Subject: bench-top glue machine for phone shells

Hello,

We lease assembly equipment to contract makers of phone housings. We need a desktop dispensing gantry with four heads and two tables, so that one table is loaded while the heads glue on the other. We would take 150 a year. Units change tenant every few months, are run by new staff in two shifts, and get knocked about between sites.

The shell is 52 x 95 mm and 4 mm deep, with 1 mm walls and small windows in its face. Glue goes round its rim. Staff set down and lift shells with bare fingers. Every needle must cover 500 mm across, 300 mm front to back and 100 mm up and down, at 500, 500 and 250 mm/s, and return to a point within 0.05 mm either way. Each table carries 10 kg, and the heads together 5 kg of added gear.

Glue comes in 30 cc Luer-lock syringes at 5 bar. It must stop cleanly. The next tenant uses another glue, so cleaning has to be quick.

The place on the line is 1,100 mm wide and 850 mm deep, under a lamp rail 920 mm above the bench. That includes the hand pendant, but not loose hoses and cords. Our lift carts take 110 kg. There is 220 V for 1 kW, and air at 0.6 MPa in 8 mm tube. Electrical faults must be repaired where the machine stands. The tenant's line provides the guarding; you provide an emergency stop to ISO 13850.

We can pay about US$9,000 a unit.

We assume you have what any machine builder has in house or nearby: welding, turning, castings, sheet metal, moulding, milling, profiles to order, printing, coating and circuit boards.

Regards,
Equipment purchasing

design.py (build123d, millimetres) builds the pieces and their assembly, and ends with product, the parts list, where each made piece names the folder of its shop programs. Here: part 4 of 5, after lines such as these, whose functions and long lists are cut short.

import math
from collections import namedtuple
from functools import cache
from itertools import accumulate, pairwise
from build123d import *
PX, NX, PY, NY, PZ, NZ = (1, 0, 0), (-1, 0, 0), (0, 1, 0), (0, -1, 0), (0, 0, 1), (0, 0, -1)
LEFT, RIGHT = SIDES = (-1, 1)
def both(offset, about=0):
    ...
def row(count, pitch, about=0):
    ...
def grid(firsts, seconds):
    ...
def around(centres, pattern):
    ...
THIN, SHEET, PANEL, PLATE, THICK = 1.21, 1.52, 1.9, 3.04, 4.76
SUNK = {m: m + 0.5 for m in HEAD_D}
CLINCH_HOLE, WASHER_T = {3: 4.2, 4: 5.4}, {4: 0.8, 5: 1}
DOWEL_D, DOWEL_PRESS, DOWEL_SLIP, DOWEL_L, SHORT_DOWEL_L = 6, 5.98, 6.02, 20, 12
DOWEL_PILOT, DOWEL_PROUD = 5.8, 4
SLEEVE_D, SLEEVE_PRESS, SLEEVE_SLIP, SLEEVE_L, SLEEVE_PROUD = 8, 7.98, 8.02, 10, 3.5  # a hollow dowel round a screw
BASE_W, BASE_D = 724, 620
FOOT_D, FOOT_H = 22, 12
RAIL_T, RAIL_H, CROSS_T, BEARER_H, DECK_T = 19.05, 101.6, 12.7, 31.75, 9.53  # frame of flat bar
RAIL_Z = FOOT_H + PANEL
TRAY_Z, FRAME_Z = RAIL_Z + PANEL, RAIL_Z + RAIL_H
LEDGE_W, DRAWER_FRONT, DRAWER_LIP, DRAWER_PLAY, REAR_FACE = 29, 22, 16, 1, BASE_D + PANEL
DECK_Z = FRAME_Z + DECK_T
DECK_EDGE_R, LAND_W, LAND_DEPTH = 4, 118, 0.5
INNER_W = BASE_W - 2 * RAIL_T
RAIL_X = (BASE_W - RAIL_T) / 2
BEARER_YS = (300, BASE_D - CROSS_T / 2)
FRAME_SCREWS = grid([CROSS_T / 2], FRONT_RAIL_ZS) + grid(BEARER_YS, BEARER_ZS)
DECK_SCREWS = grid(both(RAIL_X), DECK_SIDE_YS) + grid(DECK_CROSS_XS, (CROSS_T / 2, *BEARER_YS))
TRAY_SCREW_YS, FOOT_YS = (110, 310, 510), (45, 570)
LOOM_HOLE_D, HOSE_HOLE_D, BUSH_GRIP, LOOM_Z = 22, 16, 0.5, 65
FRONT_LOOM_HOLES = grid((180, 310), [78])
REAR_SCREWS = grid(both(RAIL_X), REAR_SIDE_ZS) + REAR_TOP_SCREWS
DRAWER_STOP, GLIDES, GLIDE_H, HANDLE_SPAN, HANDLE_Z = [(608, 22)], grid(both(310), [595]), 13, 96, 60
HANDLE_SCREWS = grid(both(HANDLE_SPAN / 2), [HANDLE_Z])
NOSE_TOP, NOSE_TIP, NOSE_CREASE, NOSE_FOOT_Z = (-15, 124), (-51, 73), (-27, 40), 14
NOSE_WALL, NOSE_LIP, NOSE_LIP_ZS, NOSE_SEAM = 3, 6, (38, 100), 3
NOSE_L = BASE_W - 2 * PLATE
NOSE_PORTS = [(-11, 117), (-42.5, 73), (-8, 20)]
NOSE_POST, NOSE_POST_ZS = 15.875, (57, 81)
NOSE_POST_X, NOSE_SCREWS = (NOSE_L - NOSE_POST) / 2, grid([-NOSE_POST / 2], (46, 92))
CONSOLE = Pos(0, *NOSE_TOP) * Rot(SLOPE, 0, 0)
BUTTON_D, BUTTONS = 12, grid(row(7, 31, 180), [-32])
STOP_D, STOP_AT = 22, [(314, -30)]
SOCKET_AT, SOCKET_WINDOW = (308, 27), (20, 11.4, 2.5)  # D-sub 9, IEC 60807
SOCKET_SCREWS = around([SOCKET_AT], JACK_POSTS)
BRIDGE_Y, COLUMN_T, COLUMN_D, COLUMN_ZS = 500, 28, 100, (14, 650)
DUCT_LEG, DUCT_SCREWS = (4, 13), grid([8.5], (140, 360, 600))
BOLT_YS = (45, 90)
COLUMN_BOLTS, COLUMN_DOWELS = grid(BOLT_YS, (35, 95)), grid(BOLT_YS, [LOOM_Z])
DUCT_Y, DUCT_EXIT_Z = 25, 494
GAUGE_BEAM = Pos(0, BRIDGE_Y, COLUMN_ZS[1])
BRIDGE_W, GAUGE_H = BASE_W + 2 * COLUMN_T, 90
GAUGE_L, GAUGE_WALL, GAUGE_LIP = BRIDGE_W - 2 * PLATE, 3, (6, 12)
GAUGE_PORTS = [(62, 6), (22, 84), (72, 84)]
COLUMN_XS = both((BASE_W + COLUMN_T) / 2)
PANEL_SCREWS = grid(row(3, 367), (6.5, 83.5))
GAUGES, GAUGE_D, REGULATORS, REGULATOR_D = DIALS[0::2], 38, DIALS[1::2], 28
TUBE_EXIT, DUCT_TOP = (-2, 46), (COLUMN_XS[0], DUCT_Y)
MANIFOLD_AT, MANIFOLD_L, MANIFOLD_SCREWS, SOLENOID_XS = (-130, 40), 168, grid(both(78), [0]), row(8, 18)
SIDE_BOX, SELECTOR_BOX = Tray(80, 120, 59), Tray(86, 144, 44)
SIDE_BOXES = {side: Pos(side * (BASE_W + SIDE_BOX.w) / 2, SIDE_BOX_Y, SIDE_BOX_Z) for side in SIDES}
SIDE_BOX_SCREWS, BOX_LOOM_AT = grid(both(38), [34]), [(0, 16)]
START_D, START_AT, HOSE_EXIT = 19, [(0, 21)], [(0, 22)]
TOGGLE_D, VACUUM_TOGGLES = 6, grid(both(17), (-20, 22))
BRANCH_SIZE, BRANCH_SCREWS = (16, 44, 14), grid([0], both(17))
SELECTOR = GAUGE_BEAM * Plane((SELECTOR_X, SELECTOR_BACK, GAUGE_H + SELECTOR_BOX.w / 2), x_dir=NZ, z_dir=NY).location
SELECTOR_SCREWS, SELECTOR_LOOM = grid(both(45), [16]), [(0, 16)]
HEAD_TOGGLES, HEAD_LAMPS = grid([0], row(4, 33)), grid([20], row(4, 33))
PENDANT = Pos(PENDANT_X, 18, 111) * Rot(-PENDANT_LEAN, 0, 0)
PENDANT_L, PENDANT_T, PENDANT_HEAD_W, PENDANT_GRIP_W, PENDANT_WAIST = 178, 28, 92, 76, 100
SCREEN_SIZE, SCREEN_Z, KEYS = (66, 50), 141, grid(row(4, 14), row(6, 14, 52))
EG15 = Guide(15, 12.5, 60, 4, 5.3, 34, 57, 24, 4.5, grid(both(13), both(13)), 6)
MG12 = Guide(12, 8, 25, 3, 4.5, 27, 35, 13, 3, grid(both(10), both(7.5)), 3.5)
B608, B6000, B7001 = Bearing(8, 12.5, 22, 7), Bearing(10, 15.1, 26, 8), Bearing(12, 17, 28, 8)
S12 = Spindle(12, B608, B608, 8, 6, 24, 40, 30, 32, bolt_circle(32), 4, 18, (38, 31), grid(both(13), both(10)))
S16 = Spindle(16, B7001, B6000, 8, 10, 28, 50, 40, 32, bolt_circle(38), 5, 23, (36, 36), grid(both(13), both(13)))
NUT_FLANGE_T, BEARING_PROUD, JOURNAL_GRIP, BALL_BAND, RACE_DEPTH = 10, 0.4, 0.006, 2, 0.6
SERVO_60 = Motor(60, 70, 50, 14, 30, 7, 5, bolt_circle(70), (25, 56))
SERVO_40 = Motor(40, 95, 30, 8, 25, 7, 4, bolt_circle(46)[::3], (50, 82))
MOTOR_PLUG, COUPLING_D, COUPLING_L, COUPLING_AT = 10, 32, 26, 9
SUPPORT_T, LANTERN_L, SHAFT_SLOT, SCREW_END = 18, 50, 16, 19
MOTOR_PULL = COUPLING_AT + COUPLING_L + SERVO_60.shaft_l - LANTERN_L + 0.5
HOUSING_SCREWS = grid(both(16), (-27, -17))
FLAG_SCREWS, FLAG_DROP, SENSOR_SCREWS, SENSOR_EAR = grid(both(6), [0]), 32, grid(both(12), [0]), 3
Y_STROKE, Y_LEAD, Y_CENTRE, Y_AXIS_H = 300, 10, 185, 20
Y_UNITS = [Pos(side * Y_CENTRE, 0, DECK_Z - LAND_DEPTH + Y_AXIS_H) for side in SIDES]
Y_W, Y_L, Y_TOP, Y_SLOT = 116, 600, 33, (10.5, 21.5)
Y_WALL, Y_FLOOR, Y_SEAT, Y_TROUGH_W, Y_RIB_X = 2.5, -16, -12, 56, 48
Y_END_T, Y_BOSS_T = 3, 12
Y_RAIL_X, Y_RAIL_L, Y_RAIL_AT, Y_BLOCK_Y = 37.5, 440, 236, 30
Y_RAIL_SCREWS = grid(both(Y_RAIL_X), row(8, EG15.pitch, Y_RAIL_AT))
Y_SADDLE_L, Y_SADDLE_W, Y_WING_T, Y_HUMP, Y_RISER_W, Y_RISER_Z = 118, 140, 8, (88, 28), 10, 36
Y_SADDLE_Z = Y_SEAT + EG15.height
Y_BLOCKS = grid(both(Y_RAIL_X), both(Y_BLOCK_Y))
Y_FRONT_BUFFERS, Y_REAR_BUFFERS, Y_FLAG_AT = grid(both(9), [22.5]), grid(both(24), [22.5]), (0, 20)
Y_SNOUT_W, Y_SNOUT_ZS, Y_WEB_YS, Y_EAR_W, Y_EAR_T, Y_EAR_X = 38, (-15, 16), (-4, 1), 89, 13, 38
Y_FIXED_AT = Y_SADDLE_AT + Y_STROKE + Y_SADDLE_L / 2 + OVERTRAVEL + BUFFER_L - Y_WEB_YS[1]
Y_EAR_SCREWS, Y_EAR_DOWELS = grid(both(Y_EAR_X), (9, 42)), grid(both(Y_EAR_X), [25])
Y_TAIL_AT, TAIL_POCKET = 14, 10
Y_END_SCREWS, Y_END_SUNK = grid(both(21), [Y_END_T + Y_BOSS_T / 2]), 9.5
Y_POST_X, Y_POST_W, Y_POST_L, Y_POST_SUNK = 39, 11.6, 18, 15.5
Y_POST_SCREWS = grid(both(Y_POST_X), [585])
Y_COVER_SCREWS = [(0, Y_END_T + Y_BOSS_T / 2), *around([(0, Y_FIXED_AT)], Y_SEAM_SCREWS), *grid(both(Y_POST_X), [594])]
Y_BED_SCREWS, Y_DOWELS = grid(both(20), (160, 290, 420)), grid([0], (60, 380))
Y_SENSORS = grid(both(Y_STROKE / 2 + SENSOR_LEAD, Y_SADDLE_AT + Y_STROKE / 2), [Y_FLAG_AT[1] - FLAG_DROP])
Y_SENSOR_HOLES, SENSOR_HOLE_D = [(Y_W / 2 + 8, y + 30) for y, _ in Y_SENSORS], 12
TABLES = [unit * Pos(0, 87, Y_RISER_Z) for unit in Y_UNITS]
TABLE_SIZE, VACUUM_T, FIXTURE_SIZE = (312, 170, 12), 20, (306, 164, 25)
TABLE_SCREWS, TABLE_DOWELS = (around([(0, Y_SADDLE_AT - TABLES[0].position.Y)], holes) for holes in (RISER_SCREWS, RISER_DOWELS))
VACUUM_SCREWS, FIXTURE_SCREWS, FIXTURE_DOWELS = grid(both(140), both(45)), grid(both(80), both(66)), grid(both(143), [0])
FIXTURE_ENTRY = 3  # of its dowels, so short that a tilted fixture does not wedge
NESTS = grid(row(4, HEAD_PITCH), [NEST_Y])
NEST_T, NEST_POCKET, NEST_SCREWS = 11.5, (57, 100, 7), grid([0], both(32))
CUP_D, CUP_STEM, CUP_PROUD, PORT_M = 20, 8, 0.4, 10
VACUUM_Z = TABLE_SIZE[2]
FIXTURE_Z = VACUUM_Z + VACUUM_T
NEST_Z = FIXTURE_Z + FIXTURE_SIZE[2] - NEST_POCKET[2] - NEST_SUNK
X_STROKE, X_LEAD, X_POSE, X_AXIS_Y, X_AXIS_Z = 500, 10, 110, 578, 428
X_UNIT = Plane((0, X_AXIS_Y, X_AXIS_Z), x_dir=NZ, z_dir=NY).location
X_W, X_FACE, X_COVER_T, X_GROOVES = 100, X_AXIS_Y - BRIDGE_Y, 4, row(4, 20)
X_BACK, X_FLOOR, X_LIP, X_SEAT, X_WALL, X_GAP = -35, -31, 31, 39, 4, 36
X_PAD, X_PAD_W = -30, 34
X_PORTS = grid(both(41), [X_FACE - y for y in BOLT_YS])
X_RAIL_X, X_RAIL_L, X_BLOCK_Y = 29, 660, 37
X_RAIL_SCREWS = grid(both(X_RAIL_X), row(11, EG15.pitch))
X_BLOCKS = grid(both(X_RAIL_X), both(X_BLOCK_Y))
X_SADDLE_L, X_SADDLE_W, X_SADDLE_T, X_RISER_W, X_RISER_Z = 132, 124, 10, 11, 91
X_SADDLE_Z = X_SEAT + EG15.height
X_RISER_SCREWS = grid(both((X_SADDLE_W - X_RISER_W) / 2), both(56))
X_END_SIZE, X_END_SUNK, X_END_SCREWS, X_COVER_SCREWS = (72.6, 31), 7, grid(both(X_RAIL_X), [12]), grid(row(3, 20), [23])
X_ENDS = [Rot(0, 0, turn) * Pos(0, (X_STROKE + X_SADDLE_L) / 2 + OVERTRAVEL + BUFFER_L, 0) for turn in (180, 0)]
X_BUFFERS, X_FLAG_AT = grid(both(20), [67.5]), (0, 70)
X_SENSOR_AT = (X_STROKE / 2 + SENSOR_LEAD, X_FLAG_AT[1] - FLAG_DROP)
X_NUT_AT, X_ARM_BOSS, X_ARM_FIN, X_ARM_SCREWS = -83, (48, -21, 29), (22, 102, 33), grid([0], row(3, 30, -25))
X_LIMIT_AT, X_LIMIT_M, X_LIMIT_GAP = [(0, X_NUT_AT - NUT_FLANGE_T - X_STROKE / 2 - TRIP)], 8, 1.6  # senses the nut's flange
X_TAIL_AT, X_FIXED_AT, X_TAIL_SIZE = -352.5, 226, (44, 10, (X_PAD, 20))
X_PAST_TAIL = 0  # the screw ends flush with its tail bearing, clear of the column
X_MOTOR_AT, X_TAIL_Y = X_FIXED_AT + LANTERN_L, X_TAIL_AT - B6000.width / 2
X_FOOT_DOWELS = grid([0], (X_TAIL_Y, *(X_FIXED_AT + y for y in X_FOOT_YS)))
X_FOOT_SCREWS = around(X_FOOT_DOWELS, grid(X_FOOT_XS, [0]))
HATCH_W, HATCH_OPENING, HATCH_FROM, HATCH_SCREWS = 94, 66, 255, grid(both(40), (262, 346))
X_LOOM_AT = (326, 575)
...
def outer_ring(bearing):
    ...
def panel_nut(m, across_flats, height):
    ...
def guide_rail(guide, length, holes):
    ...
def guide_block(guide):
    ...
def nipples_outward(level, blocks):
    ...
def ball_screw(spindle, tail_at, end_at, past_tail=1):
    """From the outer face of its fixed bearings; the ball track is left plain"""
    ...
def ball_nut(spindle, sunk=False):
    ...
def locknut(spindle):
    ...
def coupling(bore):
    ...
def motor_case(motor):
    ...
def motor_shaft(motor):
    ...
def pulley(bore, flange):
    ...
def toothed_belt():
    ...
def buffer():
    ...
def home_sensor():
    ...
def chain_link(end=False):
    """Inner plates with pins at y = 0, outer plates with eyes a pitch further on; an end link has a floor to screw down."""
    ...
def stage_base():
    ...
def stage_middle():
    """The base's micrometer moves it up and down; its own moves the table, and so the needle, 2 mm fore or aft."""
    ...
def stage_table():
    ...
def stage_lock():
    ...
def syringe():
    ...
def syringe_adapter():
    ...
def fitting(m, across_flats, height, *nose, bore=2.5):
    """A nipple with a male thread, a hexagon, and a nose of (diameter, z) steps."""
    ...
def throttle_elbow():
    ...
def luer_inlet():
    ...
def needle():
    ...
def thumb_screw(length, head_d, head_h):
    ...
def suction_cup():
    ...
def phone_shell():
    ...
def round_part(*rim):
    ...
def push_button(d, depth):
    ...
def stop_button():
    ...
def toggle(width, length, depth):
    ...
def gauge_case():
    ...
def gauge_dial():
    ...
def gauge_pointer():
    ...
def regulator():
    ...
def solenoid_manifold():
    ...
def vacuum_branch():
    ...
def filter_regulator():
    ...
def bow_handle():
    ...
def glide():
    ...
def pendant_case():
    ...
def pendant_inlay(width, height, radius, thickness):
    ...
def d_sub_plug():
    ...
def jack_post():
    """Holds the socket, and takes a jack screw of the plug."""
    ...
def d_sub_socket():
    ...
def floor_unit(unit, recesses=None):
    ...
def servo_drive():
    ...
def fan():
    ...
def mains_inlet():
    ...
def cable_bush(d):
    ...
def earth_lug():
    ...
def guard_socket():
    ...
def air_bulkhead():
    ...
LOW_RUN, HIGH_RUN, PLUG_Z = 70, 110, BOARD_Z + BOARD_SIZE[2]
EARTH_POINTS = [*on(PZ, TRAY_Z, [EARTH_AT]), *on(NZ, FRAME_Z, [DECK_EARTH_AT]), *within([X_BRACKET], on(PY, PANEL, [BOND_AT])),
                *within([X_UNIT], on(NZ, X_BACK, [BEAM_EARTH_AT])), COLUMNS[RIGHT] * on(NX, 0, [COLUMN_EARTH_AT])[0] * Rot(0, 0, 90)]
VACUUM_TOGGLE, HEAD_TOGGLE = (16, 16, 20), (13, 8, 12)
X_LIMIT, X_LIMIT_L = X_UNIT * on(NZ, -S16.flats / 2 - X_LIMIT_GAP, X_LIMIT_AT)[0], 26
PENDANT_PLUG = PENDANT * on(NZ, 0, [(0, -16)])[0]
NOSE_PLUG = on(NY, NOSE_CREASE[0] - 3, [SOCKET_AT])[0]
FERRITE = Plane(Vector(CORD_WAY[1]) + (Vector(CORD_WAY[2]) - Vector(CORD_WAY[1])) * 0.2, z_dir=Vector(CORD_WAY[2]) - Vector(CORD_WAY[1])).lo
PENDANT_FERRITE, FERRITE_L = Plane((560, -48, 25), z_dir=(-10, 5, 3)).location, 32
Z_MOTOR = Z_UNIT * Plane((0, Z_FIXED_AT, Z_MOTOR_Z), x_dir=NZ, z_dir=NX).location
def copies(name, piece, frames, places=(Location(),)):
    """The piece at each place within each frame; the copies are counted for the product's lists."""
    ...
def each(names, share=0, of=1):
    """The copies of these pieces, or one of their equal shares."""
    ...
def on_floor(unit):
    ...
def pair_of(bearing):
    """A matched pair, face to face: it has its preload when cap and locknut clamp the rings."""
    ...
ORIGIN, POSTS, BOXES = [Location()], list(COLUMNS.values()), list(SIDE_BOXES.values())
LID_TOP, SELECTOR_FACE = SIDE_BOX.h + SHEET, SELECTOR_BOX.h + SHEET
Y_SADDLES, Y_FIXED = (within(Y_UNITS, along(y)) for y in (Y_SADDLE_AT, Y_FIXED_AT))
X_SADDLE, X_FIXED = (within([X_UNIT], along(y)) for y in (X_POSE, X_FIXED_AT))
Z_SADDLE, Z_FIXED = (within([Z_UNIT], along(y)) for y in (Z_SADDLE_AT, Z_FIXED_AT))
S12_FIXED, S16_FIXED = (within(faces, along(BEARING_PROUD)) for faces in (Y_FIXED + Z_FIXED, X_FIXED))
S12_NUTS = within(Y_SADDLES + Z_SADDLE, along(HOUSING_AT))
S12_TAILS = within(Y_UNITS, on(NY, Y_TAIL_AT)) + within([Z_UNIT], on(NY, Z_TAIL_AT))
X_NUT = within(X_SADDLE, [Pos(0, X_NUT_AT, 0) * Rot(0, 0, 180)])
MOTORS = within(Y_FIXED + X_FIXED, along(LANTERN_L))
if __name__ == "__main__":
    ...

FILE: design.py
    FLAGS = within(Y_SADDLES, on(PX, Y_SADDLE_W / 2, [Y_FLAG_AT])) + within(X_SADDLE, on(PX, X_SADDLE_W / 2, [X_FLAG_AT])) + within(Z_SADDLE, on(PX, Z_SADDLE_W / 2, [Z_FLAG_AT]))
    SENSORS = within(Y_UNITS, on(PX, Y_W / 2, Y_SENSORS[:1])) + within([X_UNIT], on(PX, X_W / 2, [X_SENSOR_AT])) + within([Z_UNIT], on(PX, Z_W / 2, Z_SENSORS[:1]))
    LIMITS = within(Y_UNITS, on(PX, Y_W / 2, Y_SENSORS[1:])) + within([Z_UNIT], on(PX, Z_W / 2, Z_SENSORS[1:]))
    BUFFERS = (within(Y_UNITS, on(PY, Y_END_T + Y_BOSS_T, Y_FRONT_BUFFERS) + on(NY, Y_FIXED_AT + Y_WEB_YS[1], Y_REAR_BUFFERS))
               + within([X_UNIT], within(X_ENDS, on(NY, 0, X_BUFFERS))) + within([Z_UNIT], on(PY, Z_END_T, Z_BUFFERS) + on(NY, Z_HEAD_AT, Z_BUFFERS)))
    HOLLOW_DOWEL, SLEEVE_SEATED = sleeve(6.4, SLEEVE_D, SLEEVE_L), on(NZ, SLEEVE_PROUD)
    NEST_SEATS = within(TABLES, on(PZ, NEST_Z, NESTS))
    BOX_SIDES = [place for side in SIDES for place in within([SIDE_BOXES[side]], on((-side, 0, 0), -side * SIDE_BOX.w / 2, SIDE_BOX_SCREWS))]
    SELECTOR_FEET, BEHIND_WALL = within([SELECTOR], on(PX, SELECTOR_BOX.w / 2, SELECTOR_SCREWS)), on(NZ, -THIN)
    BOX_INLETS = [SIDE_BOXES[side] * on((-side, 0, 0), -side * SIDE_BOX.w / 2, BOX_LOOM_AT)[0] for side in SIDES] + within([SELECTOR], on(PX, SELECTOR_BOX.w / 2, SELECTOR_LOOM))
    RAIL_EXITS = within(on_sides(INNER_W, [(BRIDGE_Y + DUCT_Y, LOOM_Z)]), on(NZ, 0)) + on(PY, CROSS_T, FRONT_LOOM_HOLES)
    LOOM_EXITS = on(PZ, DECK_Z, [X_LOOM_AT]) + within(POSTS[1:], on(NX, 0, [(DUCT_Y, DUCT_EXIT_Z)])) + within([GAUGE_BEAM], on(PZ, GAUGE_H, [TUBE_EXIT]))
    BRIDGE, CHAIN_FEET, CHAIN_HEADS = along(BRIDGE_Y), [chain.foot for chain in CHAINS], [chain_head(chain) for chain in CHAINS]

    assembly = Compound(children=[
        *copies("Front rail", make_front_rail(), along(CROSS_T / 2)),  # Front rail
        *copies("Left rail", make_left_rail(), [Pos(-RAIL_X, 0, 0)]),  # Left rail
        *copies("Right rail", make_right_rail(), [Pos(RAIL_X, 0, 0)]),  # Right rail
        *copies("Deck bearer", make_deck_bearer(), along(*BEARER_YS)),  # Deck bearer
        *copies("Frame screw", cap_screw(5, 25), on_sides(BASE_W - 2 * SUNK[5], FRAME_SCREWS)),  # Frame screw
        *copies("Deck", make_deck(), on(PZ, DECK_Z)),  # Deck
        *copies("Deck screw", flat_screw(4, 20), on(PZ, DECK_Z, DECK_SCREWS)),  # Deck screw
        *copies("Nose", make_nose(), ORIGIN),  # Nose
        *copies("Nose post", make_nose_post(), [Pos(x, 0, 0) for x in both(NOSE_POST_X)]),  # Nose post
        *copies("Nose post screw", cap_screw(4, 25), on(NY, -NOSE_POST, grid(both(NOSE_POST_X), NOSE_POST_ZS))),  # Nose post screw
        *copies("Nose screw", button_screw(4, 12), on_sides(BASE_W, NOSE_SCREWS)),  # Nose screw
        *copies("Nose cheek", make_nose_cheek(), [Pos(x, 0, 0) for x in both((NOSE_L + PLATE) / 2)]),  # Nose cheek
        *copies("Cheek screw", button_screw(4, 10), on_sides(BASE_W, NOSE_PORTS)),  # Cheek screw
        *copies("Panel button", push_button(BUTTON_D, 14), [CONSOLE], on(PZ, 0, BUTTONS)),  # Panel button
        *copies("Panel button nut", panel_nut(BUTTON_D, 14, 2.5), [CONSOLE], on(NZ, -NOSE_WALL, BUTTONS)),  # Panel button nut
        *copies("Stop button", stop_button(), [CONSOLE], on(PZ, 0, STOP_AT)),  # Stop button
        *copies("Stop button ring", sleeve(STOP_D, 28, 5), [CONSOLE], on(NZ, -NOSE_WALL, STOP_AT)),  # Stop button ring
        *copies("Pendant socket", d_sub_socket(), on(NY, NOSE_CREASE[0], [SOCKET_AT])),  # Pendant socket
        *copies("Socket screw", jack_post(), on(NY, NOSE_CREASE[0] - 1, SOCKET_SCREWS)),  # Socket screw
        *copies("Cord plug", d_sub_plug(), [NOSE_PLUG]),  # Cord plug
        *copies("Cord ferrite", sleeve(5, 18, FERRITE_L), [FERRITE, PENDANT_FERRITE]),  # Cord ferrite

        *copies("Drawer", make_drawer(), ORIGIN),  # Drawer
        *copies("Drawer handle", bow_handle(), along(REAR_FACE)),  # Drawer handle
        *copies("Handle screw", button_screw(4, 10), on(NY, BASE_D, HANDLE_SCREWS)),  # Handle screw
        *copies("Drawer glide", glide(), on(PZ, RAIL_Z, GLIDES)),  # Drawer glide
        *copies("Glide screw", button_screw(4, 10), on(PZ, TRAY_Z, GLIDES)),  # Glide screw
        *copies("Drawer stop screw", cap_screw(5, 25), on_sides(BASE_W, DRAWER_STOP)),  # Drawer stop screw
        *copies("Ledge", make_ledge(), [Pos(side * RAIL_X, 0, FOOT_H + PANEL / 2) * Rot(0, 90 - 90 * side, 0) for side in SIDES]),  # Ledge
        *copies("Ledge screw", button_screw(4, 10), on(NZ, FOOT_H, grid(both(RAIL_X), TRAY_SCREW_YS))),  # Ledge screw
        *copies("Foot", round_part((FOOT_D - 4, -FOOT_H), (FOOT_D, 0), (8, 0), (8, 14)), on(PZ, FOOT_H, grid(both(RAIL_X), FOOT_YS))),  # Foot
        *copies("Servo drive", servo_drive(), on_floor(DRIVES)),  # Servo drive
        *copies("Power supply", floor_unit(SUPPLY, slots(grid(row(12, 10, -12), both(22)), 34, 4, 90)), on_floor(SUPPLY)),  # Power supply
        *copies("Terminal block", floor_unit(TERMINALS, pads(grid([0], row(4, 20)), TERMINALS.size[0], 3)), on_floor(TERMINALS)),  # Terminal block
        *copies("Contactor", floor_unit(CONTACTOR, discs(grid(both(12), both(20)), 6)), on_floor(CONTACTOR)),  # Contactor
        *copies("Safety relay", floor_unit(SAFETY_RELAY, discs(grid(both(7), row(4, 24)), 4)), on_floor(SAFETY_RELAY)),  # Safety relay
        *copies("Mains filter", floor_unit(MAINS_FILTER), on_floor(MAINS_FILTER)),  # Mains filter
        *copies("Vacuum ejector", floor_unit(EJECTORS, pads([(0, 15)], 16, 14, 1)), on_floor(EJECTORS)),  # Vacuum ejector
        *copies("Air inlet unit", floor_unit(AIR_BLOCK), on_floor(AIR_BLOCK)),  # Air inlet unit
        *copies("Filter regulator", filter_regulator(), [Pos(AIR_SET_AT[0], REAR_FACE, AIR_SET_AT[1])]),  # Filter regulator
        *copies("Filter nut", clinch_nut(4), on(NY, BASE_D, around([AIR_SET_AT], AIR_SET_SCREWS))),  # Filter nut
        *copies("Filter screw", button_screw(4, 8), on(PY, REAR_FACE + AIR_SET_EAR, around([AIR_SET_AT], AIR_SET_SCREWS))),  # Filter screw
        *copies("Earth bar", floor_unit(EARTH_BAR, discs(grid(EARTH_WAYS, [0]), 3)), on_floor(EARTH_BAR)),  # Earth bar
        *copies("Tray nut", clinch_nut(4), on(NZ, RAIL_Z, UNIT_SCREWS + [EARTH_AT])),  # Tray nut
        *copies("Unit screw", cap_screw(4, 8), on(PZ, TRAY_Z + EAR_T, UNIT_SCREWS)),  # Unit screw
        *copies("Earth lug", earth_lug(), EARTH_POINTS),  # Earth lug
        *copies("Bond nut", clinch_nut(4), EARTH_POINTS[2:3], on(NZ, -PANEL)),  # Bond nut
        *copies("Earth washer", sleeve(4.3, 8, LOCK_WASHER_T), EARTH_POINTS, on(PZ, LUG_T)),  # Earth washer
        *copies("Earth screw", button_screw(4, 8), EARTH_POINTS, on(PZ, LUG_T + LOCK_WASHER_T)),  # Earth screw
        *copies("Standoff", standoff(), on(PZ, RAIL_Z, BOARD_SCREWS)),  # Standoff
        *copies("IO board", make_io_board(), on(PZ, BOARD_Z, [IO_BOARD_AT])),  # IO board
        *copies("Motion board", make_motion_board(), on(PZ, BOARD_Z, [MOTION_BOARD_AT])),  # Motion board
        *copies("Board screw", button_screw(3, 6), on(PZ, PLUG_Z, BOARD_SCREWS)),  # Board screw
        *copies("Rear screw", button_screw(4, 10), on(PY, REAR_FACE, REAR_SCREWS)),  # Rear screw
        *copies("Fan", fan(), on(NY, BASE_D, [FAN_AT])),  # Fan
        *copies("Fan screw", button_screw(4, 12), on(PY, REAR_FACE, around([FAN_AT], FAN_SCREWS))),  # Fan screw
        *copies("Mains inlet", mains_inlet(), on(PY, REAR_FACE, [INLET_AT])),  # Mains inlet
        *copies("Inlet nut", clinch_nut(3), on(NY, BASE_D, around([INLET_AT], INLET_SCREWS))),  # Inlet nut
        *copies("Inlet screw", button_screw(3, 8), on(PY, REAR_FACE + 3, around([INLET_AT], INLET_SCREWS))),  # Inlet screw
        *copies("Air bulkhead", air_bulkhead(), on(PY, REAR_FACE, [BULKHEAD_AT])),  # Air bulkhead
        *copies("Bulkhead nut", panel_nut(BULKHEAD_D, 17, 4), on(NY, BASE_D, [BULKHEAD_AT])),  # Bulkhead nut
        *copies("Guard socket", guard_socket(), on(PY, REAR_FACE, [GUARD_AT])),  # Guard socket
        *copies("Guard nut", panel_nut(GUARD_D, 19, 4), on(NY, BASE_D, [GUARD_AT])),  # Guard nut

        *copies("Left box", make_left_box(), BOXES[:1]),  # Left box
        *copies("Right box", make_right_box(), BOXES[1:]),  # Right box
        *copies("Box nut", clinch_nut(4), BOX_SIDES + SELECTOR_FEET, BEHIND_WALL),  # Box nut
        *copies("Box screw", cap_screw(4, 25), BOX_SIDES, on(PZ, RAIL_T)),  # Box screw
        *copies("Lid nut", clinch_nut(3), within(BOXES, on(NZ, SIDE_BOX.h - THIN, lid_screws(SIDE_BOX))) + within([SELECTOR], on(NZ, SELECTOR_BOX.h - THIN, lid_screws(SELECTOR_BOX)))),  # Lid nut
        *copies("Lid screw", button_screw(3, 6), within(BOXES, on(PZ, LID_TOP, lid_screws(SIDE_BOX))) + within([SELECTOR], on(PZ, SELECTOR_FACE, lid_screws(SELECTOR_BOX)))),  # Lid screw
        *copies("Side box lid", make_side_box_lid(), BOXES, on(PZ, SIDE_BOX.h)),  # Side box lid
        *copies("Vacuum toggle", toggle(*VACUUM_TOGGLE), BOXES, on(PZ, LID_TOP, VACUUM_TOGGLES)),  # Vacuum toggle
        *copies("Vacuum branch", vacuum_branch(), BOXES, on(PZ, THIN)),  # Vacuum branch
        *copies("Branch screw", button_screw(3, 6), BOXES, on(NZ, 0, BRANCH_SCREWS)),  # Branch screw
        *copies("Toggle nut", panel_nut(TOGGLE_D, 10, 2.5), within(BOXES, on(PZ, LID_TOP, VACUUM_TOGGLES)) + within([SELECTOR], on(PZ, SELECTOR_FACE, HEAD_TOGGLES))),  # Toggle nut
        *copies("Start button", push_button(START_D, 26), BOXES, on(NY, -SIDE_BOX.l / 2, START_AT)),  # Start button
        *copies("Start button ring", sleeve(START_D, 24, 4), BOXES, on(PY, THIN - SIDE_BOX.l / 2, START_AT)),  # Start button ring
        *copies("Pendant cradle", make_pendant_cradle(), [PENDANT]),  # Pendant cradle
        *copies("Cradle nut", clinch_nut(4), CRADLE_SEATS, BEHIND_WALL),  # Cradle nut
        *copies("Cradle screw", button_screw(4, 8), CRADLE_SEATS, on(PZ, PLATE)),  # Cradle screw
        *copies("Pendant", pendant_case(), [PENDANT]),  # Pendant
        *copies("Pendant screen", pendant_inlay(*SCREEN_SIZE, 2, 1), [PENDANT], on(NY, 2 - PENDANT_T, [(0, SCREEN_Z)])),  # Pendant screen
        *copies("Pendant key", pendant_inlay(11, 10, 1.5, 2), [PENDANT], on(NY, 1 - PENDANT_T, KEYS)),  # Pendant key
        *copies("Pendant plug", d_sub_plug(), [PENDANT_PLUG]),  # Pendant plug

        *copies("Left column", make_left_column(), POSTS[:1]),  # Left column
        *copies("Right column", make_right_column(), POSTS[1:]),  # Right column
        *copies("Column dowel", dowel(DOWEL_L), BRIDGE, on_sides(BASE_W - DOWEL_L, COLUMN_DOWELS)),  # Column dowel
        *copies("Column screw", cap_screw(8, 35), BRIDGE, on_sides(BRIDGE_W - 2 * SUNK[8], COLUMN_BOLTS)),  # Column screw
        *copies("Beam screw", cap_screw(6, 40), BRIDGE, on_sides(BRIDGE_W - 2 * SUNK[6], BEAM_BOLTS)),  # Beam screw
        *copies("Duct cover", make_duct_cover(), [Pos(x, BRIDGE_Y, 0) for x in COLUMN_XS]),  # Duct cover
        *copies("Duct screw", flat_screw(3, 12), BRIDGE, on_sides(BRIDGE_W, DUCT_SCREWS)),  # Duct screw
        *copies("Gauge beam", make_gauge_beam(), [GAUGE_BEAM]),  # Gauge beam
        *copies("Gauge beam screw", cap_screw(5, 16), [GAUGE_BEAM], on(PZ, GAUGE_WALL, grid(COLUMN_XS, BOLT_YS))),  # Gauge beam screw
        *copies("Gauge end cap", make_gauge_end_cap(), [GAUGE_BEAM], [Pos(x, 0, 0) for x in both((GAUGE_L + PLATE) / 2)]),  # Gauge end cap
        *copies("End cap screw", button_screw(4, 10), [GAUGE_BEAM], on_sides(BRIDGE_W, GAUGE_PORTS)),  # End cap screw
        *copies("Gauge panel", make_gauge_panel(), [GAUGE_BEAM]),  # Gauge panel
        *copies("Gauge panel screw", button_screw(4, 8), [GAUGE_BEAM], on(NY, 0, PANEL_SCREWS)),  # Gauge panel screw
        *copies("Gauge", gauge_case(), [GAUGE_BEAM], on(NY, 0, GAUGES)),  # Gauge
        *copies("Gauge dial", gauge_dial(), [GAUGE_BEAM], on(NY, 0, GAUGES)),  # Gauge dial
        *copies("Gauge pointer", gauge_pointer(), [GAUGE_BEAM], on(NY, 0, GAUGES)),  # Gauge pointer
        *copies("Gauge ring", sleeve(GAUGE_D, 45, 6), [GAUGE_BEAM], on(PY, PANEL, GAUGES)),  # Gauge ring
        *copies("Regulator", regulator(), [GAUGE_BEAM], on(NY, 0, REGULATORS)),  # Regulator
        *copies("Regulator ring", sleeve(REGULATOR_D, 32, 4), [GAUGE_BEAM], on(NY, 0, REGULATORS)),  # Regulator ring
        *copies("Solenoid manifold", solenoid_manifold(), [GAUGE_BEAM * Pos(MANIFOLD_AT[0], COLUMN_D - GAUGE_WALL, MANIFOLD_AT[1])]),  # Solenoid manifold
        *copies("Manifold screw", button_screw(4, 10), [GAUGE_BEAM], on(PY, COLUMN_D, around([MANIFOLD_AT], MANIFOLD_SCREWS))),  # Manifold screw
        *copies("Selector box", make_selector_box(), [SELECTOR]),  # Selector box
        *copies("Selector screw", cap_screw(4, 8), SELECTOR_FEET, on(PZ, GAUGE_WALL)),  # Selector screw
        *copies("Selector lid", make_selector_lid(), [SELECTOR], on(PZ, SELECTOR_BOX.h)),  # Selector lid
        *copies("Head toggle", toggle(*HEAD_TOGGLE), [SELECTOR], on(PZ, SELECTOR_FACE, HEAD_TOGGLES)),  # Head toggle
        *copies("Head lamp", round_part((TOGGLE_D, -SHEET - HEAD_TOGGLE[2]), (TOGGLE_D, 0), (8, 0), (7, 1.5), (3, 2.5)), [SELECTOR], on(PZ, SELECTOR_FACE, HEAD_LAMPS)),  # Head lamp
        *copies("Lamp nut", panel_nut(TOGGLE_D, 10, 2.5), [SELECTOR], on(NZ, SELECTOR_BOX.h, HEAD_LAMPS)),  # Lamp nut
        *copies("Hose bush", cable_bush(HOSE_HOLE_D), within(BOXES, on(PY, SIDE_BOX.l / 2, HOSE_EXIT)) + within([GAUGE_BEAM], on(PZ, GAUGE_WALL, [DUCT_TOP]))),  # Hose bush
        *copies("Box bush", cable_bush(HOSE_HOLE_D), BOX_INLETS, BEHIND_WALL),  # Box bush
        *copies("Sensor bush", cable_bush(SENSOR_HOLE_D), Y_UNITS, on(PZ, LAND_DEPTH - Y_AXIS_H, Y_SENSOR_HOLES)),  # Sensor bush
        *copies("Rail bush", cable_bush(LOOM_HOLE_D), RAIL_EXITS),  # Rail bush
        *copies("Loom bush", cable_bush(LOOM_HOLE_D), LOOM_EXITS),  # Loom bush

        *copies("Servo motor", motor_case(SERVO_60), MOTORS),  # Servo motor
        *copies("Servo shaft", motor_shaft(SERVO_60), MOTORS),  # Servo shaft
        *copies("Motor screw", cap_screw(SERVO_60.m, 16), MOTORS, on(PY, SERVO_60.flange, SERVO_60.holes)),  # Motor screw
        *copies("Fixed bearing inner", inner_ring(B608), S12_FIXED, pair_of(B608)),  # Fixed bearing inner
        *copies("Fixed bearing outer", outer_ring(B608), S12_FIXED, pair_of(B608)),  # Fixed bearing outer
        *copies("Tail bearing inner", inner_ring(B608), S12_TAILS),  # Tail bearing inner
        *copies("Tail bearing outer", outer_ring(B608), S12_TAILS),  # Tail bearing outer
        *copies("Bearing cap", make_bearing_cap(), S12_FIXED),  # Bearing cap
        *copies("Bearing cap screw", button_screw(3, 8), S12_FIXED, on(PY, PLATE, S12.cap_holes)),  # Bearing cap screw
        *copies("Locknut", locknut(S12), S12_FIXED, AXIAL),  # Locknut
        *copies("Nut housing", make_nut_housing(), S12_NUTS),  # Nut housing
        *copies("Nut screw", cap_screw(4, 16), S12_NUTS, on(PY, NUT_FLANGE_T, S12.nut_holes)),  # Nut screw
        *copies("Buffer", buffer(), BUFFERS),  # Buffer
        *copies("Home sensor", home_sensor(), SENSORS),  # Home sensor
        *copies("Sensor screw", button_screw(3, 8), SENSORS, on(PZ, SENSOR_EAR, SENSOR_SCREWS)),  # Sensor screw
        *copies("Limit sensor", home_sensor(), LIMITS),  # Limit sensor
        *copies("Limit screw", button_screw(3, 8), LIMITS, on(PZ, SENSOR_EAR, SENSOR_SCREWS)),  # Limit screw
        *copies("Home flag", make_home_flag(), FLAGS),  # Home flag
        *copies("Flag screw", button_screw(3, 6), FLAGS, on(PZ, PANEL, FLAG_SCREWS)),  # Flag screw
        *copies("Chain foot", chain_link(end=True), CHAIN_FEET),  # Chain foot
        *copies("Chain foot screw", flat_screw(3, 8), CHAIN_FEET, on(PZ, CHAIN_FLOOR, CHAIN_SCREWS)),  # Chain foot screw
        *copies("Chain link", chain_link(), [link for chain in CHAINS for link in chain_links(chain)[1:-1]]),  # Chain link
        *copies("Chain head", chain_link(end=True), CHAIN_HEADS),  # Chain head
        *copies("Chain nut", clinch_nut(3), CHAIN_HEADS, on(NZ, CHAIN_SEAT - PANEL, CHAIN_SCREWS)),  # Chain nut
        *copies("Chain head screw", flat_screw(3, 8), CHAIN_HEADS, on(PZ, CHAIN_FLOOR, CHAIN_SCREWS)),  # Chain head screw

        *copies("Y bed", make_y_bed(), Y_UNITS),  # Y bed
        *copies("Y bed dowel", dowel(SHORT_DOWEL_L), Y_UNITS, on(NZ, Y_FLOOR - 0.5, Y_DOWELS)),  # Y bed dowel
        *copies("Y bed screw", flat_screw(4, 12), Y_UNITS, on(PZ, Y_FLOOR, Y_BED_SCREWS)),  # Y bed screw
        *copies("Y rail", guide_rail(EG15, Y_RAIL_L, len(Y_RAIL_SCREWS) // 2), Y_UNITS, on(PZ, Y_SEAT, grid(both(Y_RAIL_X), [Y_RAIL_AT]))),  # Y rail
        *copies("Y rail screw", cap_screw(4, 14), Y_UNITS, on(PZ, Y_SEAT + EG15.rail_h - EG15.sunk, Y_RAIL_SCREWS)),  # Y rail screw
        *copies("Y block", guide_block(EG15), Y_SADDLES, nipples_outward(Y_SEAT, Y_BLOCKS)),  # Y block
        *copies("Y ball screw", ball_screw(S12, Y_TAIL_AT - Y_FIXED_AT, SCREW_END), S12_FIXED[:2]),  # Y ball screw
        *copies("Y ball nut", ball_nut(S12), S12_NUTS[:2]),  # Y ball nut
        *copies("Y bearing block", make_y_bearing_block(), Y_FIXED),  # Y bearing block
        *copies("Y coupling", coupling(S12.end), Y_FIXED, on(PY, COUPLING_AT)),  # Y coupling
        *copies("Y drive dowel", dowel(SHORT_DOWEL_L), Y_FIXED, on(PZ, 0.5 - Y_AXIS_H, Y_EAR_DOWELS)),  # Y drive dowel
        *copies("Y bracket screw", cap_screw(5, 20), Y_FIXED, on(PZ, Y_SEAT + Y_EAR_T, Y_EAR_SCREWS)),  # Y bracket screw
        *copies("Y end plate", make_y_end_plate(), Y_UNITS),  # Y end plate
        *copies("Y support screw", cap_screw(5, 50), Y_UNITS, on(PZ, Y_TOP - SHEET - Y_END_SUNK, Y_END_SCREWS)),  # Y support screw
        *copies("Y rear plate", make_y_rear_plate(), Y_UNITS),  # Y rear plate
        *copies("Y rear screw", cap_screw(4, 35), Y_UNITS, on(PZ, Y_TOP - SHEET - Y_POST_SUNK, Y_POST_SCREWS)),  # Y rear screw
        *copies("Y saddle", make_y_saddle(), Y_SADDLES),  # Y saddle
        *copies("Y block screw", cap_screw(4, 12), Y_SADDLES, on(PZ, Y_SADDLE_Z + Y_WING_T, around(Y_BLOCKS, EG15.holes))),  # Y block screw
        *copies("Y housing screw", cap_screw(4, 14), S12_NUTS[:2], on(PZ, Y_HUMP[1] - SUNK[4], HOUSING_SCREWS)),  # Y housing screw
        *copies("Y motor cover", make_y_motor_cover(), Y_UNITS),  # Y motor cover
        *copies("Y cover", make_y_cover(), Y_UNITS),  # Y cover
        *copies("Y cover screw", button_screw(3, 8), Y_UNITS, on(PZ, Y_TOP, Y_COVER_SCREWS)),  # Y cover screw
        *copies("Table", make_table(), TABLES),  # Table
        *copies("Table dowel", dowel(DOWEL_L), TABLES, on(PZ, -DOWEL_PROUD, TABLE_DOWELS)),  # Table dowel
        *copies("Table screw", cap_screw(5, 16), TABLES, on(PZ, VACUUM_Z - SUNK[5], TABLE_SCREWS)),  # Table screw
        *copies("Vacuum plate", make_vacuum_plate(), TABLES, on(PZ, VACUUM_Z)),  # Vacuum plate
        *copies("Vacuum plate screw", cap_screw(5, 25), TABLES, on(PZ, FIXTURE_Z - SUNK[5], VACUUM_SCREWS)),  # Vacuum plate screw
        *copies("Vacuum fitting", fitting(PORT_M, 12, 5, (9, 14)), within(TABLES, on(PZ, VACUUM_Z)), VACUUM_PORTS),  # Vacuum fitting
        *copies("Fixture dowel", dowel(SHORT_DOWEL_L), TABLES, on(NZ, FIXTURE_Z + FIXTURE_ENTRY, FIXTURE_DOWELS)),  # Fixture dowel
        *copies("Fixture", make_fixture(), TABLES, on(PZ, FIXTURE_Z)),  # Fixture
        *copies("Fixture screw", cap_screw(5, 20), TABLES, on(PZ, FIXTURE_Z + FIXTURE_SIZE[2] - FIXTURE_SUNK, FIXTURE_SCREWS)),  # Fixture screw
        *copies("Nest", make_nest(), NEST_SEATS),  # Nest
        *copies("Nest screw", flat_screw(4, 20), NEST_SEATS, on(PZ, NEST_T, NEST_SCREWS)),  # Nest screw
        *copies("Suction cup", suction_cup(), TABLES, on(PZ, FIXTURE_Z, NESTS)),  # Suction cup
        *copies("Phone shell", phone_shell(), NEST_SEATS[:4], on(PZ, NEST_T)),  # Phone shell
        *copies("Y chain bracket", make_y_chain_bracket(), TABLE_BACKS),  # Y chain bracket
        *copies("Y chain bracket screw", button_screw(4, 10), TABLE_BACKS, on(PY, PANEL, Y_BRACKET_SCREWS)),  # Y chain bracket screw

        *copies("X beam", make_x_beam(), [X_UNIT]),  # X beam
        *copies("Beam dowel", HOLLOW_DOWEL, within([X_UNIT], x_beam_ends(X_PORTS[::3])), SLEEVE_SEATED),  # Beam dowel
        *copies("X rail", guide_rail(EG15, X_RAIL_L, len(X_RAIL_SCREWS) // 2), [X_UNIT], on(PZ, X_SEAT, grid(both(X_RAIL_X), [0]))),  # X rail
        *copies("X rail screw", cap_screw(4, 14), [X_UNIT], on(PZ, X_SEAT + EG15.rail_h - EG15.sunk, X_RAIL_SCREWS)),  # X rail screw
        *copies("X block", guide_block(EG15), X_SADDLE, nipples_outward(X_SEAT, X_BLOCKS)),  # X block
        *copies("X ball screw", ball_screw(S16, X_TAIL_AT - X_FIXED_AT, SCREW_END, X_PAST_TAIL), S16_FIXED),  # X ball screw
        *copies("X ball nut", ball_nut(S16, sunk=True), X_NUT),  # X ball nut
        *copies("X nut arm", make_x_nut_arm(), X_SADDLE, along(X_NUT_AT)),  # X nut arm
        *copies("X nut screw", cap_screw(5, 16), X_NUT, on(PY, NUT_FLANGE_T - SUNK[5], S16.nut_holes)),  # X nut screw
        *copies("X bearing block", make_x_bearing_block(), X_FIXED),  # X bearing block
        *copies("X fixed bearing inner", inner_ring(B7001), S16_FIXED, pair_of(B7001)),  # X fixed bearing inner

        *copies("X fixed bearing outer", outer_ring(B7001), S16_FIXED, pair_of(B7001)),  # X fixed bearing outer
        *copies("X bearing cap", make_x_bearing_cap(), S16_FIXED),  # X bearing cap
        *copies("X bearing cap screw", button_screw(3, 8), S16_FIXED, on(PY, PLATE, S16.cap_holes)),  # X bearing cap screw
        *copies("X locknut", locknut(S16), S16_FIXED, AXIAL),  # X locknut
        *copies("X tail block", make_x_tail_block(), [X_UNIT], along(X_TAIL_Y)),  # X tail block
        *copies("X tail bearing inner", inner_ring(B6000), [X_UNIT], on(NY, X_TAIL_AT)),  # X tail bearing inner
        *copies("X tail bearing outer", outer_ring(B6000), [X_UNIT], on(NY, X_TAIL_AT)),  # X tail bearing outer
        *copies("X coupling", coupling(S16.end), X_FIXED, on(PY, COUPLING_AT)),  # X coupling
        *copies("X drive dowel", dowel(SHORT_DOWEL_L), [X_UNIT], on(NZ, X_PAD + 7, X_FOOT_DOWELS)),  # X drive dowel
        *copies("X support screw", cap_screw(5, 12), [X_UNIT], on(NZ, X_BACK, X_FOOT_SCREWS)),  # X support screw
        *copies("X motor hatch", make_x_motor_hatch(), [X_UNIT], on(PZ, X_BACK)),  # X motor hatch
        *copies("X limit sensor", round_part((X_LIMIT_M, 0), (X_LIMIT_M, X_LIMIT_L)), [X_LIMIT]),  # X limit sensor
        *copies("X limit nut", panel_nut(X_LIMIT_M, 12, 3), [X_UNIT], on(NZ, X_BACK, X_LIMIT_AT)),  # X limit nut
        *copies("Hatch screw", button_screw(4, 6), [X_UNIT], on(NZ, X_BACK - PANEL, HATCH_SCREWS)),  # Hatch screw
        *copies("X end block", make_x_end_block(), [X_UNIT], X_ENDS),  # X end block
        *copies("X end screw", cap_screw(4, 35), [X_UNIT], within(X_ENDS, on(PZ, X_FACE - X_COVER_T - X_END_SUNK, X_END_SCREWS))),  # X end screw
        *copies("X saddle", make_x_saddle(), X_SADDLE),  # X saddle
        *copies("X block screw", cap_screw(4, 10), X_SADDLE, on(PZ, X_SADDLE_Z + X_SADDLE_T - SUNK[4], around(X_BLOCKS, EG15.holes))),  # X block screw
        *copies("X arm screw", cap_screw(5, 16), X_SADDLE, on(PZ, X_SADDLE_Z + X_SADDLE_T - SUNK[5], X_ARM_SCREWS)),  # X arm screw
        *copies("X cover", make_x_cover(), [X_UNIT], on(PZ, X_FACE)),  # X cover
        *copies("X cover screw", flat_screw(3, 10), [X_UNIT], within(X_ENDS, on(PZ, X_FACE, X_COVER_SCREWS))),  # X cover screw
        *copies("X chain bracket", make_x_chain_bracket(), [X_BRACKET]),  # X chain bracket
        *copies("X chain bracket screw", button_screw(4, 12), [Z_UNIT], on(NZ, HOOD_BACK - PANEL, HOOD_BACK_SCREWS)),  # X chain bracket screw

        *copies("Carriage plate", make_carriage_plate(), [Z_UNIT], on(PZ, Z_BACK)),  # Carriage plate
        *copies("Carriage dowel", dowel(DOWEL_L), [Z_UNIT], on(NZ, Z_BACK + DOWEL_PROUD, CARRIAGE_DOWELS)),  # Carriage dowel
        *copies("Carriage screw", cap_screw(5, 35), X_SADDLE, on(NZ, X_SADDLE_Z, X_RISER_SCREWS)),  # Carriage screw
        *copies("Z bed", make_z_bed(), [Z_UNIT]),  # Z bed
        *copies("Z end dowel", HOLLOW_DOWEL, within([Z_UNIT], Z_BED_ENDS), SLEEVE_SEATED),  # Z end dowel
        *copies("Z bed screw", flat_screw(4, 16), [Z_UNIT], on(PZ, Z_FLOOR, Z_BED_SCREWS)),  # Z bed screw
        *copies("Z rail", guide_rail(MG12, Z_RAIL_L, len(Z_RAIL_SCREWS) // 2), [Z_UNIT], on(PZ, Z_SEAT, grid(both(Z_RAIL_X), [Z_RAIL_AT]))),  # Z rail
        *copies("Z rail screw", cap_screw(3, 10), [Z_UNIT], on(PZ, Z_SEAT + MG12.rail_h - MG12.sunk, Z_RAIL_SCREWS)),  # Z rail screw
        *copies("Z block", guide_block(MG12), Z_SADDLE, on(PZ, Z_SEAT, Z_BLOCKS)),  # Z block
        *copies("Z ball screw", ball_screw(S12, Z_TAIL_AT - Z_FIXED_AT, 22), S12_FIXED[2:]),  # Z ball screw
        *copies("Z ball nut", ball_nut(S12), S12_NUTS[2:]),  # Z ball nut
        *copies("Z head", make_z_head(), Z_FIXED),  # Z head
        *copies("Z head screw", cap_screw(5, 30), Z_FIXED, on(PY, -SUNK[5], Z_PORTS)),  # Z head screw
        *copies("Z foot", make_z_foot(), [Z_UNIT]),  # Z foot
        *copies("Z foot screw", cap_screw(5, 30), [Z_UNIT], on(NY, SUNK[5], Z_PORTS)),  # Z foot screw
        *copies("Z motor", motor_case(SERVO_40), [Z_MOTOR]),  # Z motor
        *copies("Z motor shaft", motor_shaft(SERVO_40), [Z_MOTOR]),  # Z motor shaft
        *copies("Z motor plate", make_z_motor_plate(), [Z_MOTOR]),  # Z motor plate
        *copies("Z motor screw", cap_screw(SERVO_40.m, 12), [Z_MOTOR], on(PY, SERVO_40.flange, SERVO_40.holes)),  # Z motor screw
        *copies("Tension washer", washer(5), Z_FIXED, on(PY, THICK, grid(TENSION_XS, [Z_MOTOR_Z]))),  # Tension washer
        *copies("Tension bolt", hex_bolt(5, 16, 8), Z_FIXED, on(PY, THICK + WASHER_T[5], grid(TENSION_XS, [Z_MOTOR_Z]))),  # Tension bolt
        *copies("Screw pulley", pulley(S12.end, PULLEY_D - 1), [Z_UNIT], on(PY, PULLEY_AT)),  # Screw pulley
        *copies("Motor pulley", pulley(SERVO_40.shaft, 23), [Z_UNIT], on(PY, PULLEY_AT, [(0, Z_MOTOR_Z)])),  # Motor pulley
        *copies("Z belt", toothed_belt(), [Z_UNIT], along(PULLEY_AT + PULLEY_HUB + 1.3)),  # Z belt
        *copies("Z cap", make_z_cap(), Z_FIXED),  # Z cap
        *copies("Z cap screw", cap_screw(3, 30), [Z_UNIT], on(PY, Z_L - SUNK[3], Z_CAP_SCREWS)),  # Z cap screw
        *copies("Motor hood", make_motor_hood(), [Z_UNIT]),  # Motor hood
        *copies("Hood screw", button_screw(3, 6), [Z_UNIT], on_sides(Z_W, grid(HOOD_SCREW_YS, [HOOD_SCREW_Z]))),  # Hood screw
        *copies("Z cover", make_z_cover(), [Z_UNIT], on(PZ, Z_FACE)),  # Z cover
        *copies("Z cover screw", flat_screw(3, 10), [Z_UNIT], on(PZ, Z_FACE, Z_COVER_SCREWS)),  # Z cover screw
        *copies("Z saddle", make_z_saddle(), Z_SADDLE),  # Z saddle
        *copies("Z block screw", cap_screw(3, 10), Z_SADDLE, on(PZ, Z_SADDLE_Z + Z_SADDLE_T - MG12.m, around(Z_BLOCKS, MG12.holes))),  # Z block screw
        *copies("Z housing screw", cap_screw(4, 12), S12_NUTS[2:], on(PZ, Z_SADDLE_Z + Z_SADDLE_T - SUNK[4], HOUSING_SCREWS)),  # Z housing screw
        *copies("Slide plate", make_slide_plate(), Z_SADDLE, on(PZ, Z_RISER_Z)),  # Slide plate
        *copies("Slide dowel", dowel(SHORT_DOWEL_L), Z_SADDLE, on(PZ, Z_RISER_Z - DOWEL_PROUD, Z_RISER_DOWELS) + on(PZ, Z_RISER_Z, SLIDE_BAR_DOWELS)),  # Slide dowel
        *copies("Slide screw", cap_screw(4, 12), Z_SADDLE, on(PZ, Z_RISER_Z + SLIDE_T - SUNK[4], Z_RISER_SCREWS)),  # Slide screw
        *copies("Valve bar", make_valve_bar(), [Pos(X_POSE, NEEDLE_Y + BAR_FACE, BAR_Z)]),  # Valve bar
        *copies("Bar screw", flat_screw(5, 16), Z_SADDLE, on(NZ, Z_RISER_Z, SLIDE_BAR_SCREWS)),  # Bar screw

        *copies("Stage base", stage_base(), HEADS),  # Stage base
        *copies("Stage middle", stage_middle(), HEADS),  # Stage middle
        *copies("Stage table", stage_table(), HEADS),  # Stage table
        *copies("Stage lock", stage_lock(), HEADS),  # Stage lock
        *copies("Stage screw", flat_screw(4, 12), HEADS, on(PY, BAR_FACE, STAGE_SCREWS)),  # Stage screw
        *copies("Head plate", make_head_plate(), HEADS),  # Head plate
        *copies("Guide pin", dowel(GUIDE_PIN_L), HEADS, on(PY, STAGE_FACE + 0.2, GUIDE_PINS)),  # Guide pin
        *copies("Pitch screw", cap_screw(4, 14), HEADS, on(NY, STAGE_FACE, PITCH_SCREWS)),  # Pitch screw
        *copies("Pitch nut", square_nut(), HEADS, on(PY, BAR_FACE + BAR_SIZE[1] - NUT_TRACK[1], PITCH_SCREWS)),  # Pitch nut
        *copies("Head block", make_head_block(), HEADS),  # Head block
        *copies("Head block screw", cap_screw(3, 14), HEADS, on(NY, HOLDER_YS[1] - BLOCK_LIP + BLOCK_SUNK, STAGE_TABLE_SCREWS)),  # Head block screw
        *copies("Flow control", throttle_elbow(), HEADS, on(NX, -HOLDER_W / 2, [(PILOT_Y, 0)])),  # Flow control
        *copies("Holder", make_holder(), HEADS),  # Holder
        *copies("Holder washer", washer(4), HEADS, on(NY, HOLDER_YS[0], HOLDER_SCREWS)),  # Holder washer
        *copies("Holder screw", cap_screw(4, 20), HEADS, on(NY, HOLDER_YS[0] - WASHER_T[4], HOLDER_SCREWS)),  # Holder screw
        *copies("Jack screw", thumb_screw(JACK_L, 9, 18), HEADS, on(PZ, BLOCK_ZS[1] + JACK_L, JACK_AT)),  # Jack screw
        *copies("Syringe ring", make_syringe_ring(), HEADS, on(PZ, RING_Z, INLET)),  # Syringe ring
        *copies("Ring screw", flat_screw(3, 16), HEADS, on(PY, HOLDER_YS[1], RING_SCREWS)),  # Ring screw
        *copies("Thumb screw", thumb_screw(THUMB_L, 13, 10), HEADS, on(NY, SYRINGE_Y - SYRINGE_D / 2 - THUMB_L, [(0, RING_Z)])),  # Thumb screw
        *copies("Syringe", syringe(), HEADS, on(PZ, SYRINGE_Z, INLET)),  # Syringe
        *copies("Syringe adapter", syringe_adapter(), HEADS, on(PZ, SYRINGE_Z + SYRINGE_L, INLET)),  # Syringe adapter
        *copies("Valve body", make_valve_body(), HEADS),  # Valve body
        *copies("Valve screw", cap_screw(3, 16), HEADS, on(PY, HOLDER_YS[1], VALVE_SCREWS)),  # Valve screw
        *copies("Valve seat", make_valve_seat(), HEADS),  # Valve seat
        *copies("Valve spool", make_valve_spool(), HEADS),  # Valve spool
        *copies("Valve spring", make_valve_spring(), HEADS, on(PY, PISTON_YS[1])),  # Valve spring
        *copies("Valve cap", make_valve_cap(), HEADS),  # Valve cap
        *copies("Spool seal", o_ring(4.2, 1), HEADS, on(PY, SPOOL_GROOVE[2])),  # Spool seal
        *copies("Rod seal", o_ring(6.2, 1), HEADS, on(PY, ROD_GROOVE[2])),  # Rod seal
        *copies("Piston seal", o_ring(14.5, 1.5), HEADS, on(PY, PISTON_GROOVE[2])),  # Piston seal
        *copies("Valve plug", make_valve_plug(), HEADS),  # Valve plug
        *copies("Face seal", o_ring(2.8, 1), HEADS, on(PY, PLUG_FLOOR + FACE_SEAL[1] / 2)),  # Face seal
        *copies("Stroke knob", make_stroke_knob(), HEADS),  # Stroke knob
        *copies("Knob seal", o_ring(6.2, 1), HEADS, on(PY, KNOB_GROOVE[2])),  # Knob seal
        *copies("Luer inlet", luer_inlet(), HEADS, on(PZ, VALVE_H / 2, INLET)),  # Luer inlet
        *copies("Luer outlet", fitting(5, 8, 4, (4, 12), bore=GLUE_WAY), HEADS, on(NZ, -VALVE_H / 2)),  # Luer outlet
        *copies("Needle", needle(), HEADS, on(PZ, NEEDLE_HUB)),  # Needle
    ])

    # ============================================================ Order of assembly
    def put(names, way=None, travel=40, share=0, of=1, **more):
        listed = [names] if names.startswith("@") else each(names, share, of)
        return {"put": listed, **({"from": list(way), "travel": travel} if way else {}), **more}

    def from_both_sides(names, travel=40):
        return [put(names, (side, 0, 0), travel, k, 2) for k, side in enumerate(SIDES)]

    def built(name, steps, way, travel):
        return [{"group": name, "steps": steps}, put("@" + name, way, travel)]

    def small_spindle(k, support, out, back):
        """Nut housing and bearings onto the k-th 12 mm screw; `out` points to its driven end."""
        return [put("Nut housing", back, 260, k, 3), put("Nut screw", out, 20, k, 3), put("Tail bearing inner, Tail bearing outer", back, 20, k, 3), support,
                *(put("Fixed bearing inner, Fixed bearing outer", out, 70, 2 * k + i, 6) for i in (0, 1)),
                *(put(name, out, 60, k, 3) for name in ("Bearing cap", "Bearing cap screw", "Locknut"))]

    def flanged_motor(k, back, out):
        """The motor drops into its housing's slot, and slides forward into pilot and coupling."""
        return [put("Servo motor, Servo shaft", None, 0, k, 3, path=[Vector(back) * MOTOR_PULL, Vector(out) * 90]), put("Motor screw", back, 100, k, 3)]

    def earthed(k, out):
        return [put(name, out, 15, k, len(EARTH_POINTS)) for name in ("Earth lug", "Earth washer", "Earth screw")]

    def homing(k, out):
        return [put(name, out, 20, k, 4) for name in ("Home sensor", "Sensor screw", "Home flag", "Flag screw")]

    def limit(k):
        return [put(name, PX, 20, k, 3) for name in ("Limit sensor", "Limit screw")]

    def laid_chain(k):
        """The chain is bought in one length and laid in; "opened" stands for its links snapping together"""
        return [put("Chain foot", PZ, 30, k, 3), put("Chain foot screw", PZ, 30, k, 3), *({"put": [link], "in_place": "opened"} for link in each("Chain link, Chain head", k, 3)),
                put("Chain head screw", PZ, 30, k, 3)]

    def y_unit(k):
        def own(names, way=PZ, travel=60):
            return put(names, way, travel, k, 2)
        drive = [own("Y ball screw, Y ball nut", None), *small_spindle(k, own("Y bearing block", PY), PY, NY), put("Buffer", NY, 30, 2 * k + 1, 8), own("Y coupling", PY)]
        unit = [own("Y bed", None), own("Y drive dowel"), own("Y rail"), own("Y rail screw"), *(put("Y block", NY, 160, 4 * k + i, 8) for i in (1, 3, 0, 2)),
                *built(f"Y drive {k + 1}", drive, PZ, 70), own("Y bracket screw"), *flanged_motor(k, PY, PZ),
                *map(own, ("Y rear plate", "Y rear screw", "Y saddle", "Y block screw")), *homing(k, PX), *limit(k)]
        return [own("Y bed dowel"), *built(f"Y unit {k + 1}", unit, PZ, 60), own("Y bed screw"),
                *built(f"Y end {k + 1}", [own("Y end plate", None), put("Buffer", PY, 10, 2 * k, 8)], NY, 30), own("Y support screw", PZ, 70), own("Y housing screw"),
                own("Y cover", PY, BASE_D), own("Y motor cover"), own("Y cover screw"), *built(f"table top {k + 1}", [own("Table", None), own("Table dowel")], PZ, 60), own("Table screw"),
                *built(f"Y chain arm {k + 1}", [own("Y chain bracket", None), put("Chain nut", NZ, 30, k, 3)], PY, 30), own("Y chain bracket screw", PY, 14), *laid_chain(k)]

    def box(k, name, lid, controls, frame, inward):
        """Clinch nuts into the k-th box, under its lips and into its fixing wall; then its lid."""
        face, length = (at(frame, *way) - frame.position for way in (PZ, PY))
        nuts = [put("Lid nut", None, 0, 2 * k + i, 6, path=[face * -5, length * (-20 * end), face * 20]) for i, end in enumerate(SIDES)]
        return ([put(name), *nuts, put("Box nut", inward, 5, k, 3)],
                [put("Box bush", inward, 10, k, 3), *built(f"lid {k + 1}", [lid, *controls, put("Toggle nut", face, 25, k, 3)], face, 40), put("Lid screw", face, 20, k, 3)])

    def side_box_steps(k, name, *more):
        shell, lid = box(k, name, put("Side box lid", None, 0, k, 2), [put("Vacuum toggle", NZ, 25, k, 2)], BOXES[k], (SIDES[k], 0, 0))
        steps = [*shell, *more, put("Start button", NY, 35, k, 2), put("Start button ring", PY, 30, k, 2), put("Hose bush", PY, 10, k, 3),
                 put("Vacuum branch", PZ, 70, k, 2), put("Branch screw", NZ, 10, k, 2)]
        return [*built(name.lower(), steps, (SIDES[k], 0, 0), 30), put("Box screw", (-SIDES[k], 0, 0), 30, k, 2), *lid]

    def head(k):
        def own(names, way=None, travel=30, **more):
            return put(names, way, travel, k, 4, **more)
        spool = [own("Valve spool"), own("Piston seal", NY), own("Rod seal", NY), own("Spool seal", NY)]
        valve = [own("Valve body"), own("Valve seat", PY, 40), *built(f"spool {k + 1}", spool, PY, 50), own("Valve spring", PY), own("Valve cap", PY),
                 *built(f"knob {k + 1}", [own("Stroke knob"), own("Knob seal", NY)], PY, 30), own("Face seal", NY), own("Valve plug", NY),
                 own("Luer inlet", PZ), own("Luer outlet", NZ), own("Flow control", NX)]
        holder = [own("Holder"), *built(f"valve {k + 1}", valve, NY, 40), own("Valve screw", PY), own("Syringe ring", NY), own("Ring screw", PY)]
        steps = [own("Head plate"), own("Guide pin", PY), own("Stage base, Stage middle, Stage table, Stage lock", NY), own("Stage screw", PY), own("Head block", NY),
                 own("Head block screw", NY, 50), *built(f"holder {k + 1}", holder, NY, 40), own("Holder washer", NY), own("Holder screw", NY), own("Jack screw", PZ)]
        return [*built(f"head {k + 1}", steps, NY, 40), own("Pitch screw", NY, 130)]

    SLOPE_OUT = at(CONSOLE, 0, 0, 1) - CONSOLE.position
    nose = [put("Nose"), put("Panel button, Stop button", SLOPE_OUT), put("Panel button nut, Stop button ring", -SLOPE_OUT, 50),
            put("Pendant socket", NY), put("Socket screw", NY), *from_both_sides("Nose cheek"), *from_both_sides("Cheek screw")]
    x_drive = [put("X ball screw, X ball nut"), put("X nut arm", PX, 240), put("X nut screw", NX), put("X tail bearing inner, X tail bearing outer", NX), put("X tail block", NX),
               put("X bearing block", PX, 60), *(put("X fixed bearing inner, X fixed bearing outer", PX, 70, i, 2) for i in (0, 1)),
               *(put(name, PX, 60) for name in ("X bearing cap", "X bearing cap screw", "X locknut", "X coupling"))]
    x_unit = [put("X beam"), *from_both_sides("Beam dowel"), put("X rail", NY), put("X rail screw", NY), *(put("X block", PX, 330, i, 4) for i in (0, 2, 1, 3)),
              *built("X drive", x_drive, PX, BASE_W + 10), put("X drive dowel", PY), put("X support screw", PY), *flanged_motor(2, PX, PY),
              *(put(name, PY) for name in ("X motor hatch", "Hatch screw", "X limit sensor", "X limit nut")), *earthed(3, PY),
              put("X end block", NY), put("X end screw", NY, 50), put("Buffer", PX, 10, 4, 8), put("Buffer", NX, 10, 5, 8),
              *(put(name, NY) for name in ("X saddle", "X block screw", "X arm screw", "X cover", "X cover screw")), *homing(2, NZ)]
    z_drive = [put("Z ball screw, Z ball nut"), *small_spindle(2, put("Z head", PZ, 50), PZ, NZ), put("Buffer", NZ, 10, 7, 8)]
    z_motor = [put("Z motor plate"), put("Z motor, Z motor shaft", NZ), put("Z motor screw", NZ, 110), put("Motor pulley", PZ)]
    # With the motor plate slack, the endless belt is hooked on the flanged motor pulley and slid down the flangeless screw pulley
    z_unit = [put("Carriage plate"), *(put(name, NY, 50) for name in ("Carriage dowel", "Z bed", "Z bed screw", "Z rail", "Z rail screw")),
              put("Z end dowel", NZ, 20, 0, 2), put("Z end dowel", PZ, 20, 1, 2), *(put("Z block", PZ, 150, i, 4) for i in (0, 2, 1, 3)),
              {"group": "Z drive", "steps": z_drive}, put("@Z drive", path=[[0, 0, SLEEVE_PROUD + 0.3], [0, -120, 0]]),
              put("Z head screw", PZ), put("Z foot", NZ), put("Z foot screw", NZ), put("Buffer", PZ, 10, 6, 8),
              *built("Z motor set", z_motor, PY, 60), *(put(name, PZ) for name in ("Tension washer", "Tension bolt", "Screw pulley")), put("Z belt", in_place="wound"),
              put("Z cap", PZ), put("Z cap screw", PZ), *(put(name, NY) for name in ("Z saddle", "Z block screw", "Z housing screw", "Z cover", "Z cover screw")), *homing(3, PX), *limit(2),
              put("Motor hood", PY, 80), *from_both_sides("Hood screw", 15),
              *built("X chain arm", [put("X chain bracket"), put("Chain nut", NZ, 30, 2, 3), put("Bond nut", NZ), *earthed(2, PZ)], PY, 30), put("X chain bracket screw", PY, 15)]
    head_bar = [put("Valve bar"), put("Pitch nut", PY), *(step for k in range(4) for step in head(k)), *built("slide", [put("Slide plate"), put("Slide dowel", NY)], PY, 40), put("Bar screw", PY)]
    selector, selector_lid = box(2, "Selector box", put("Selector lid"), [put("Head toggle", PY), put("Head lamp", NY), put("Lamp nut", PY)], SELECTOR, PZ)
    gauge_panel = [put("Gauge panel"), *(put("Gauge, Gauge dial, Gauge pointer", NY, 50, k, 4) for k in range(4)), put("Gauge ring", PY),
                   put("Regulator", PY), put("Regulator ring", NY)]
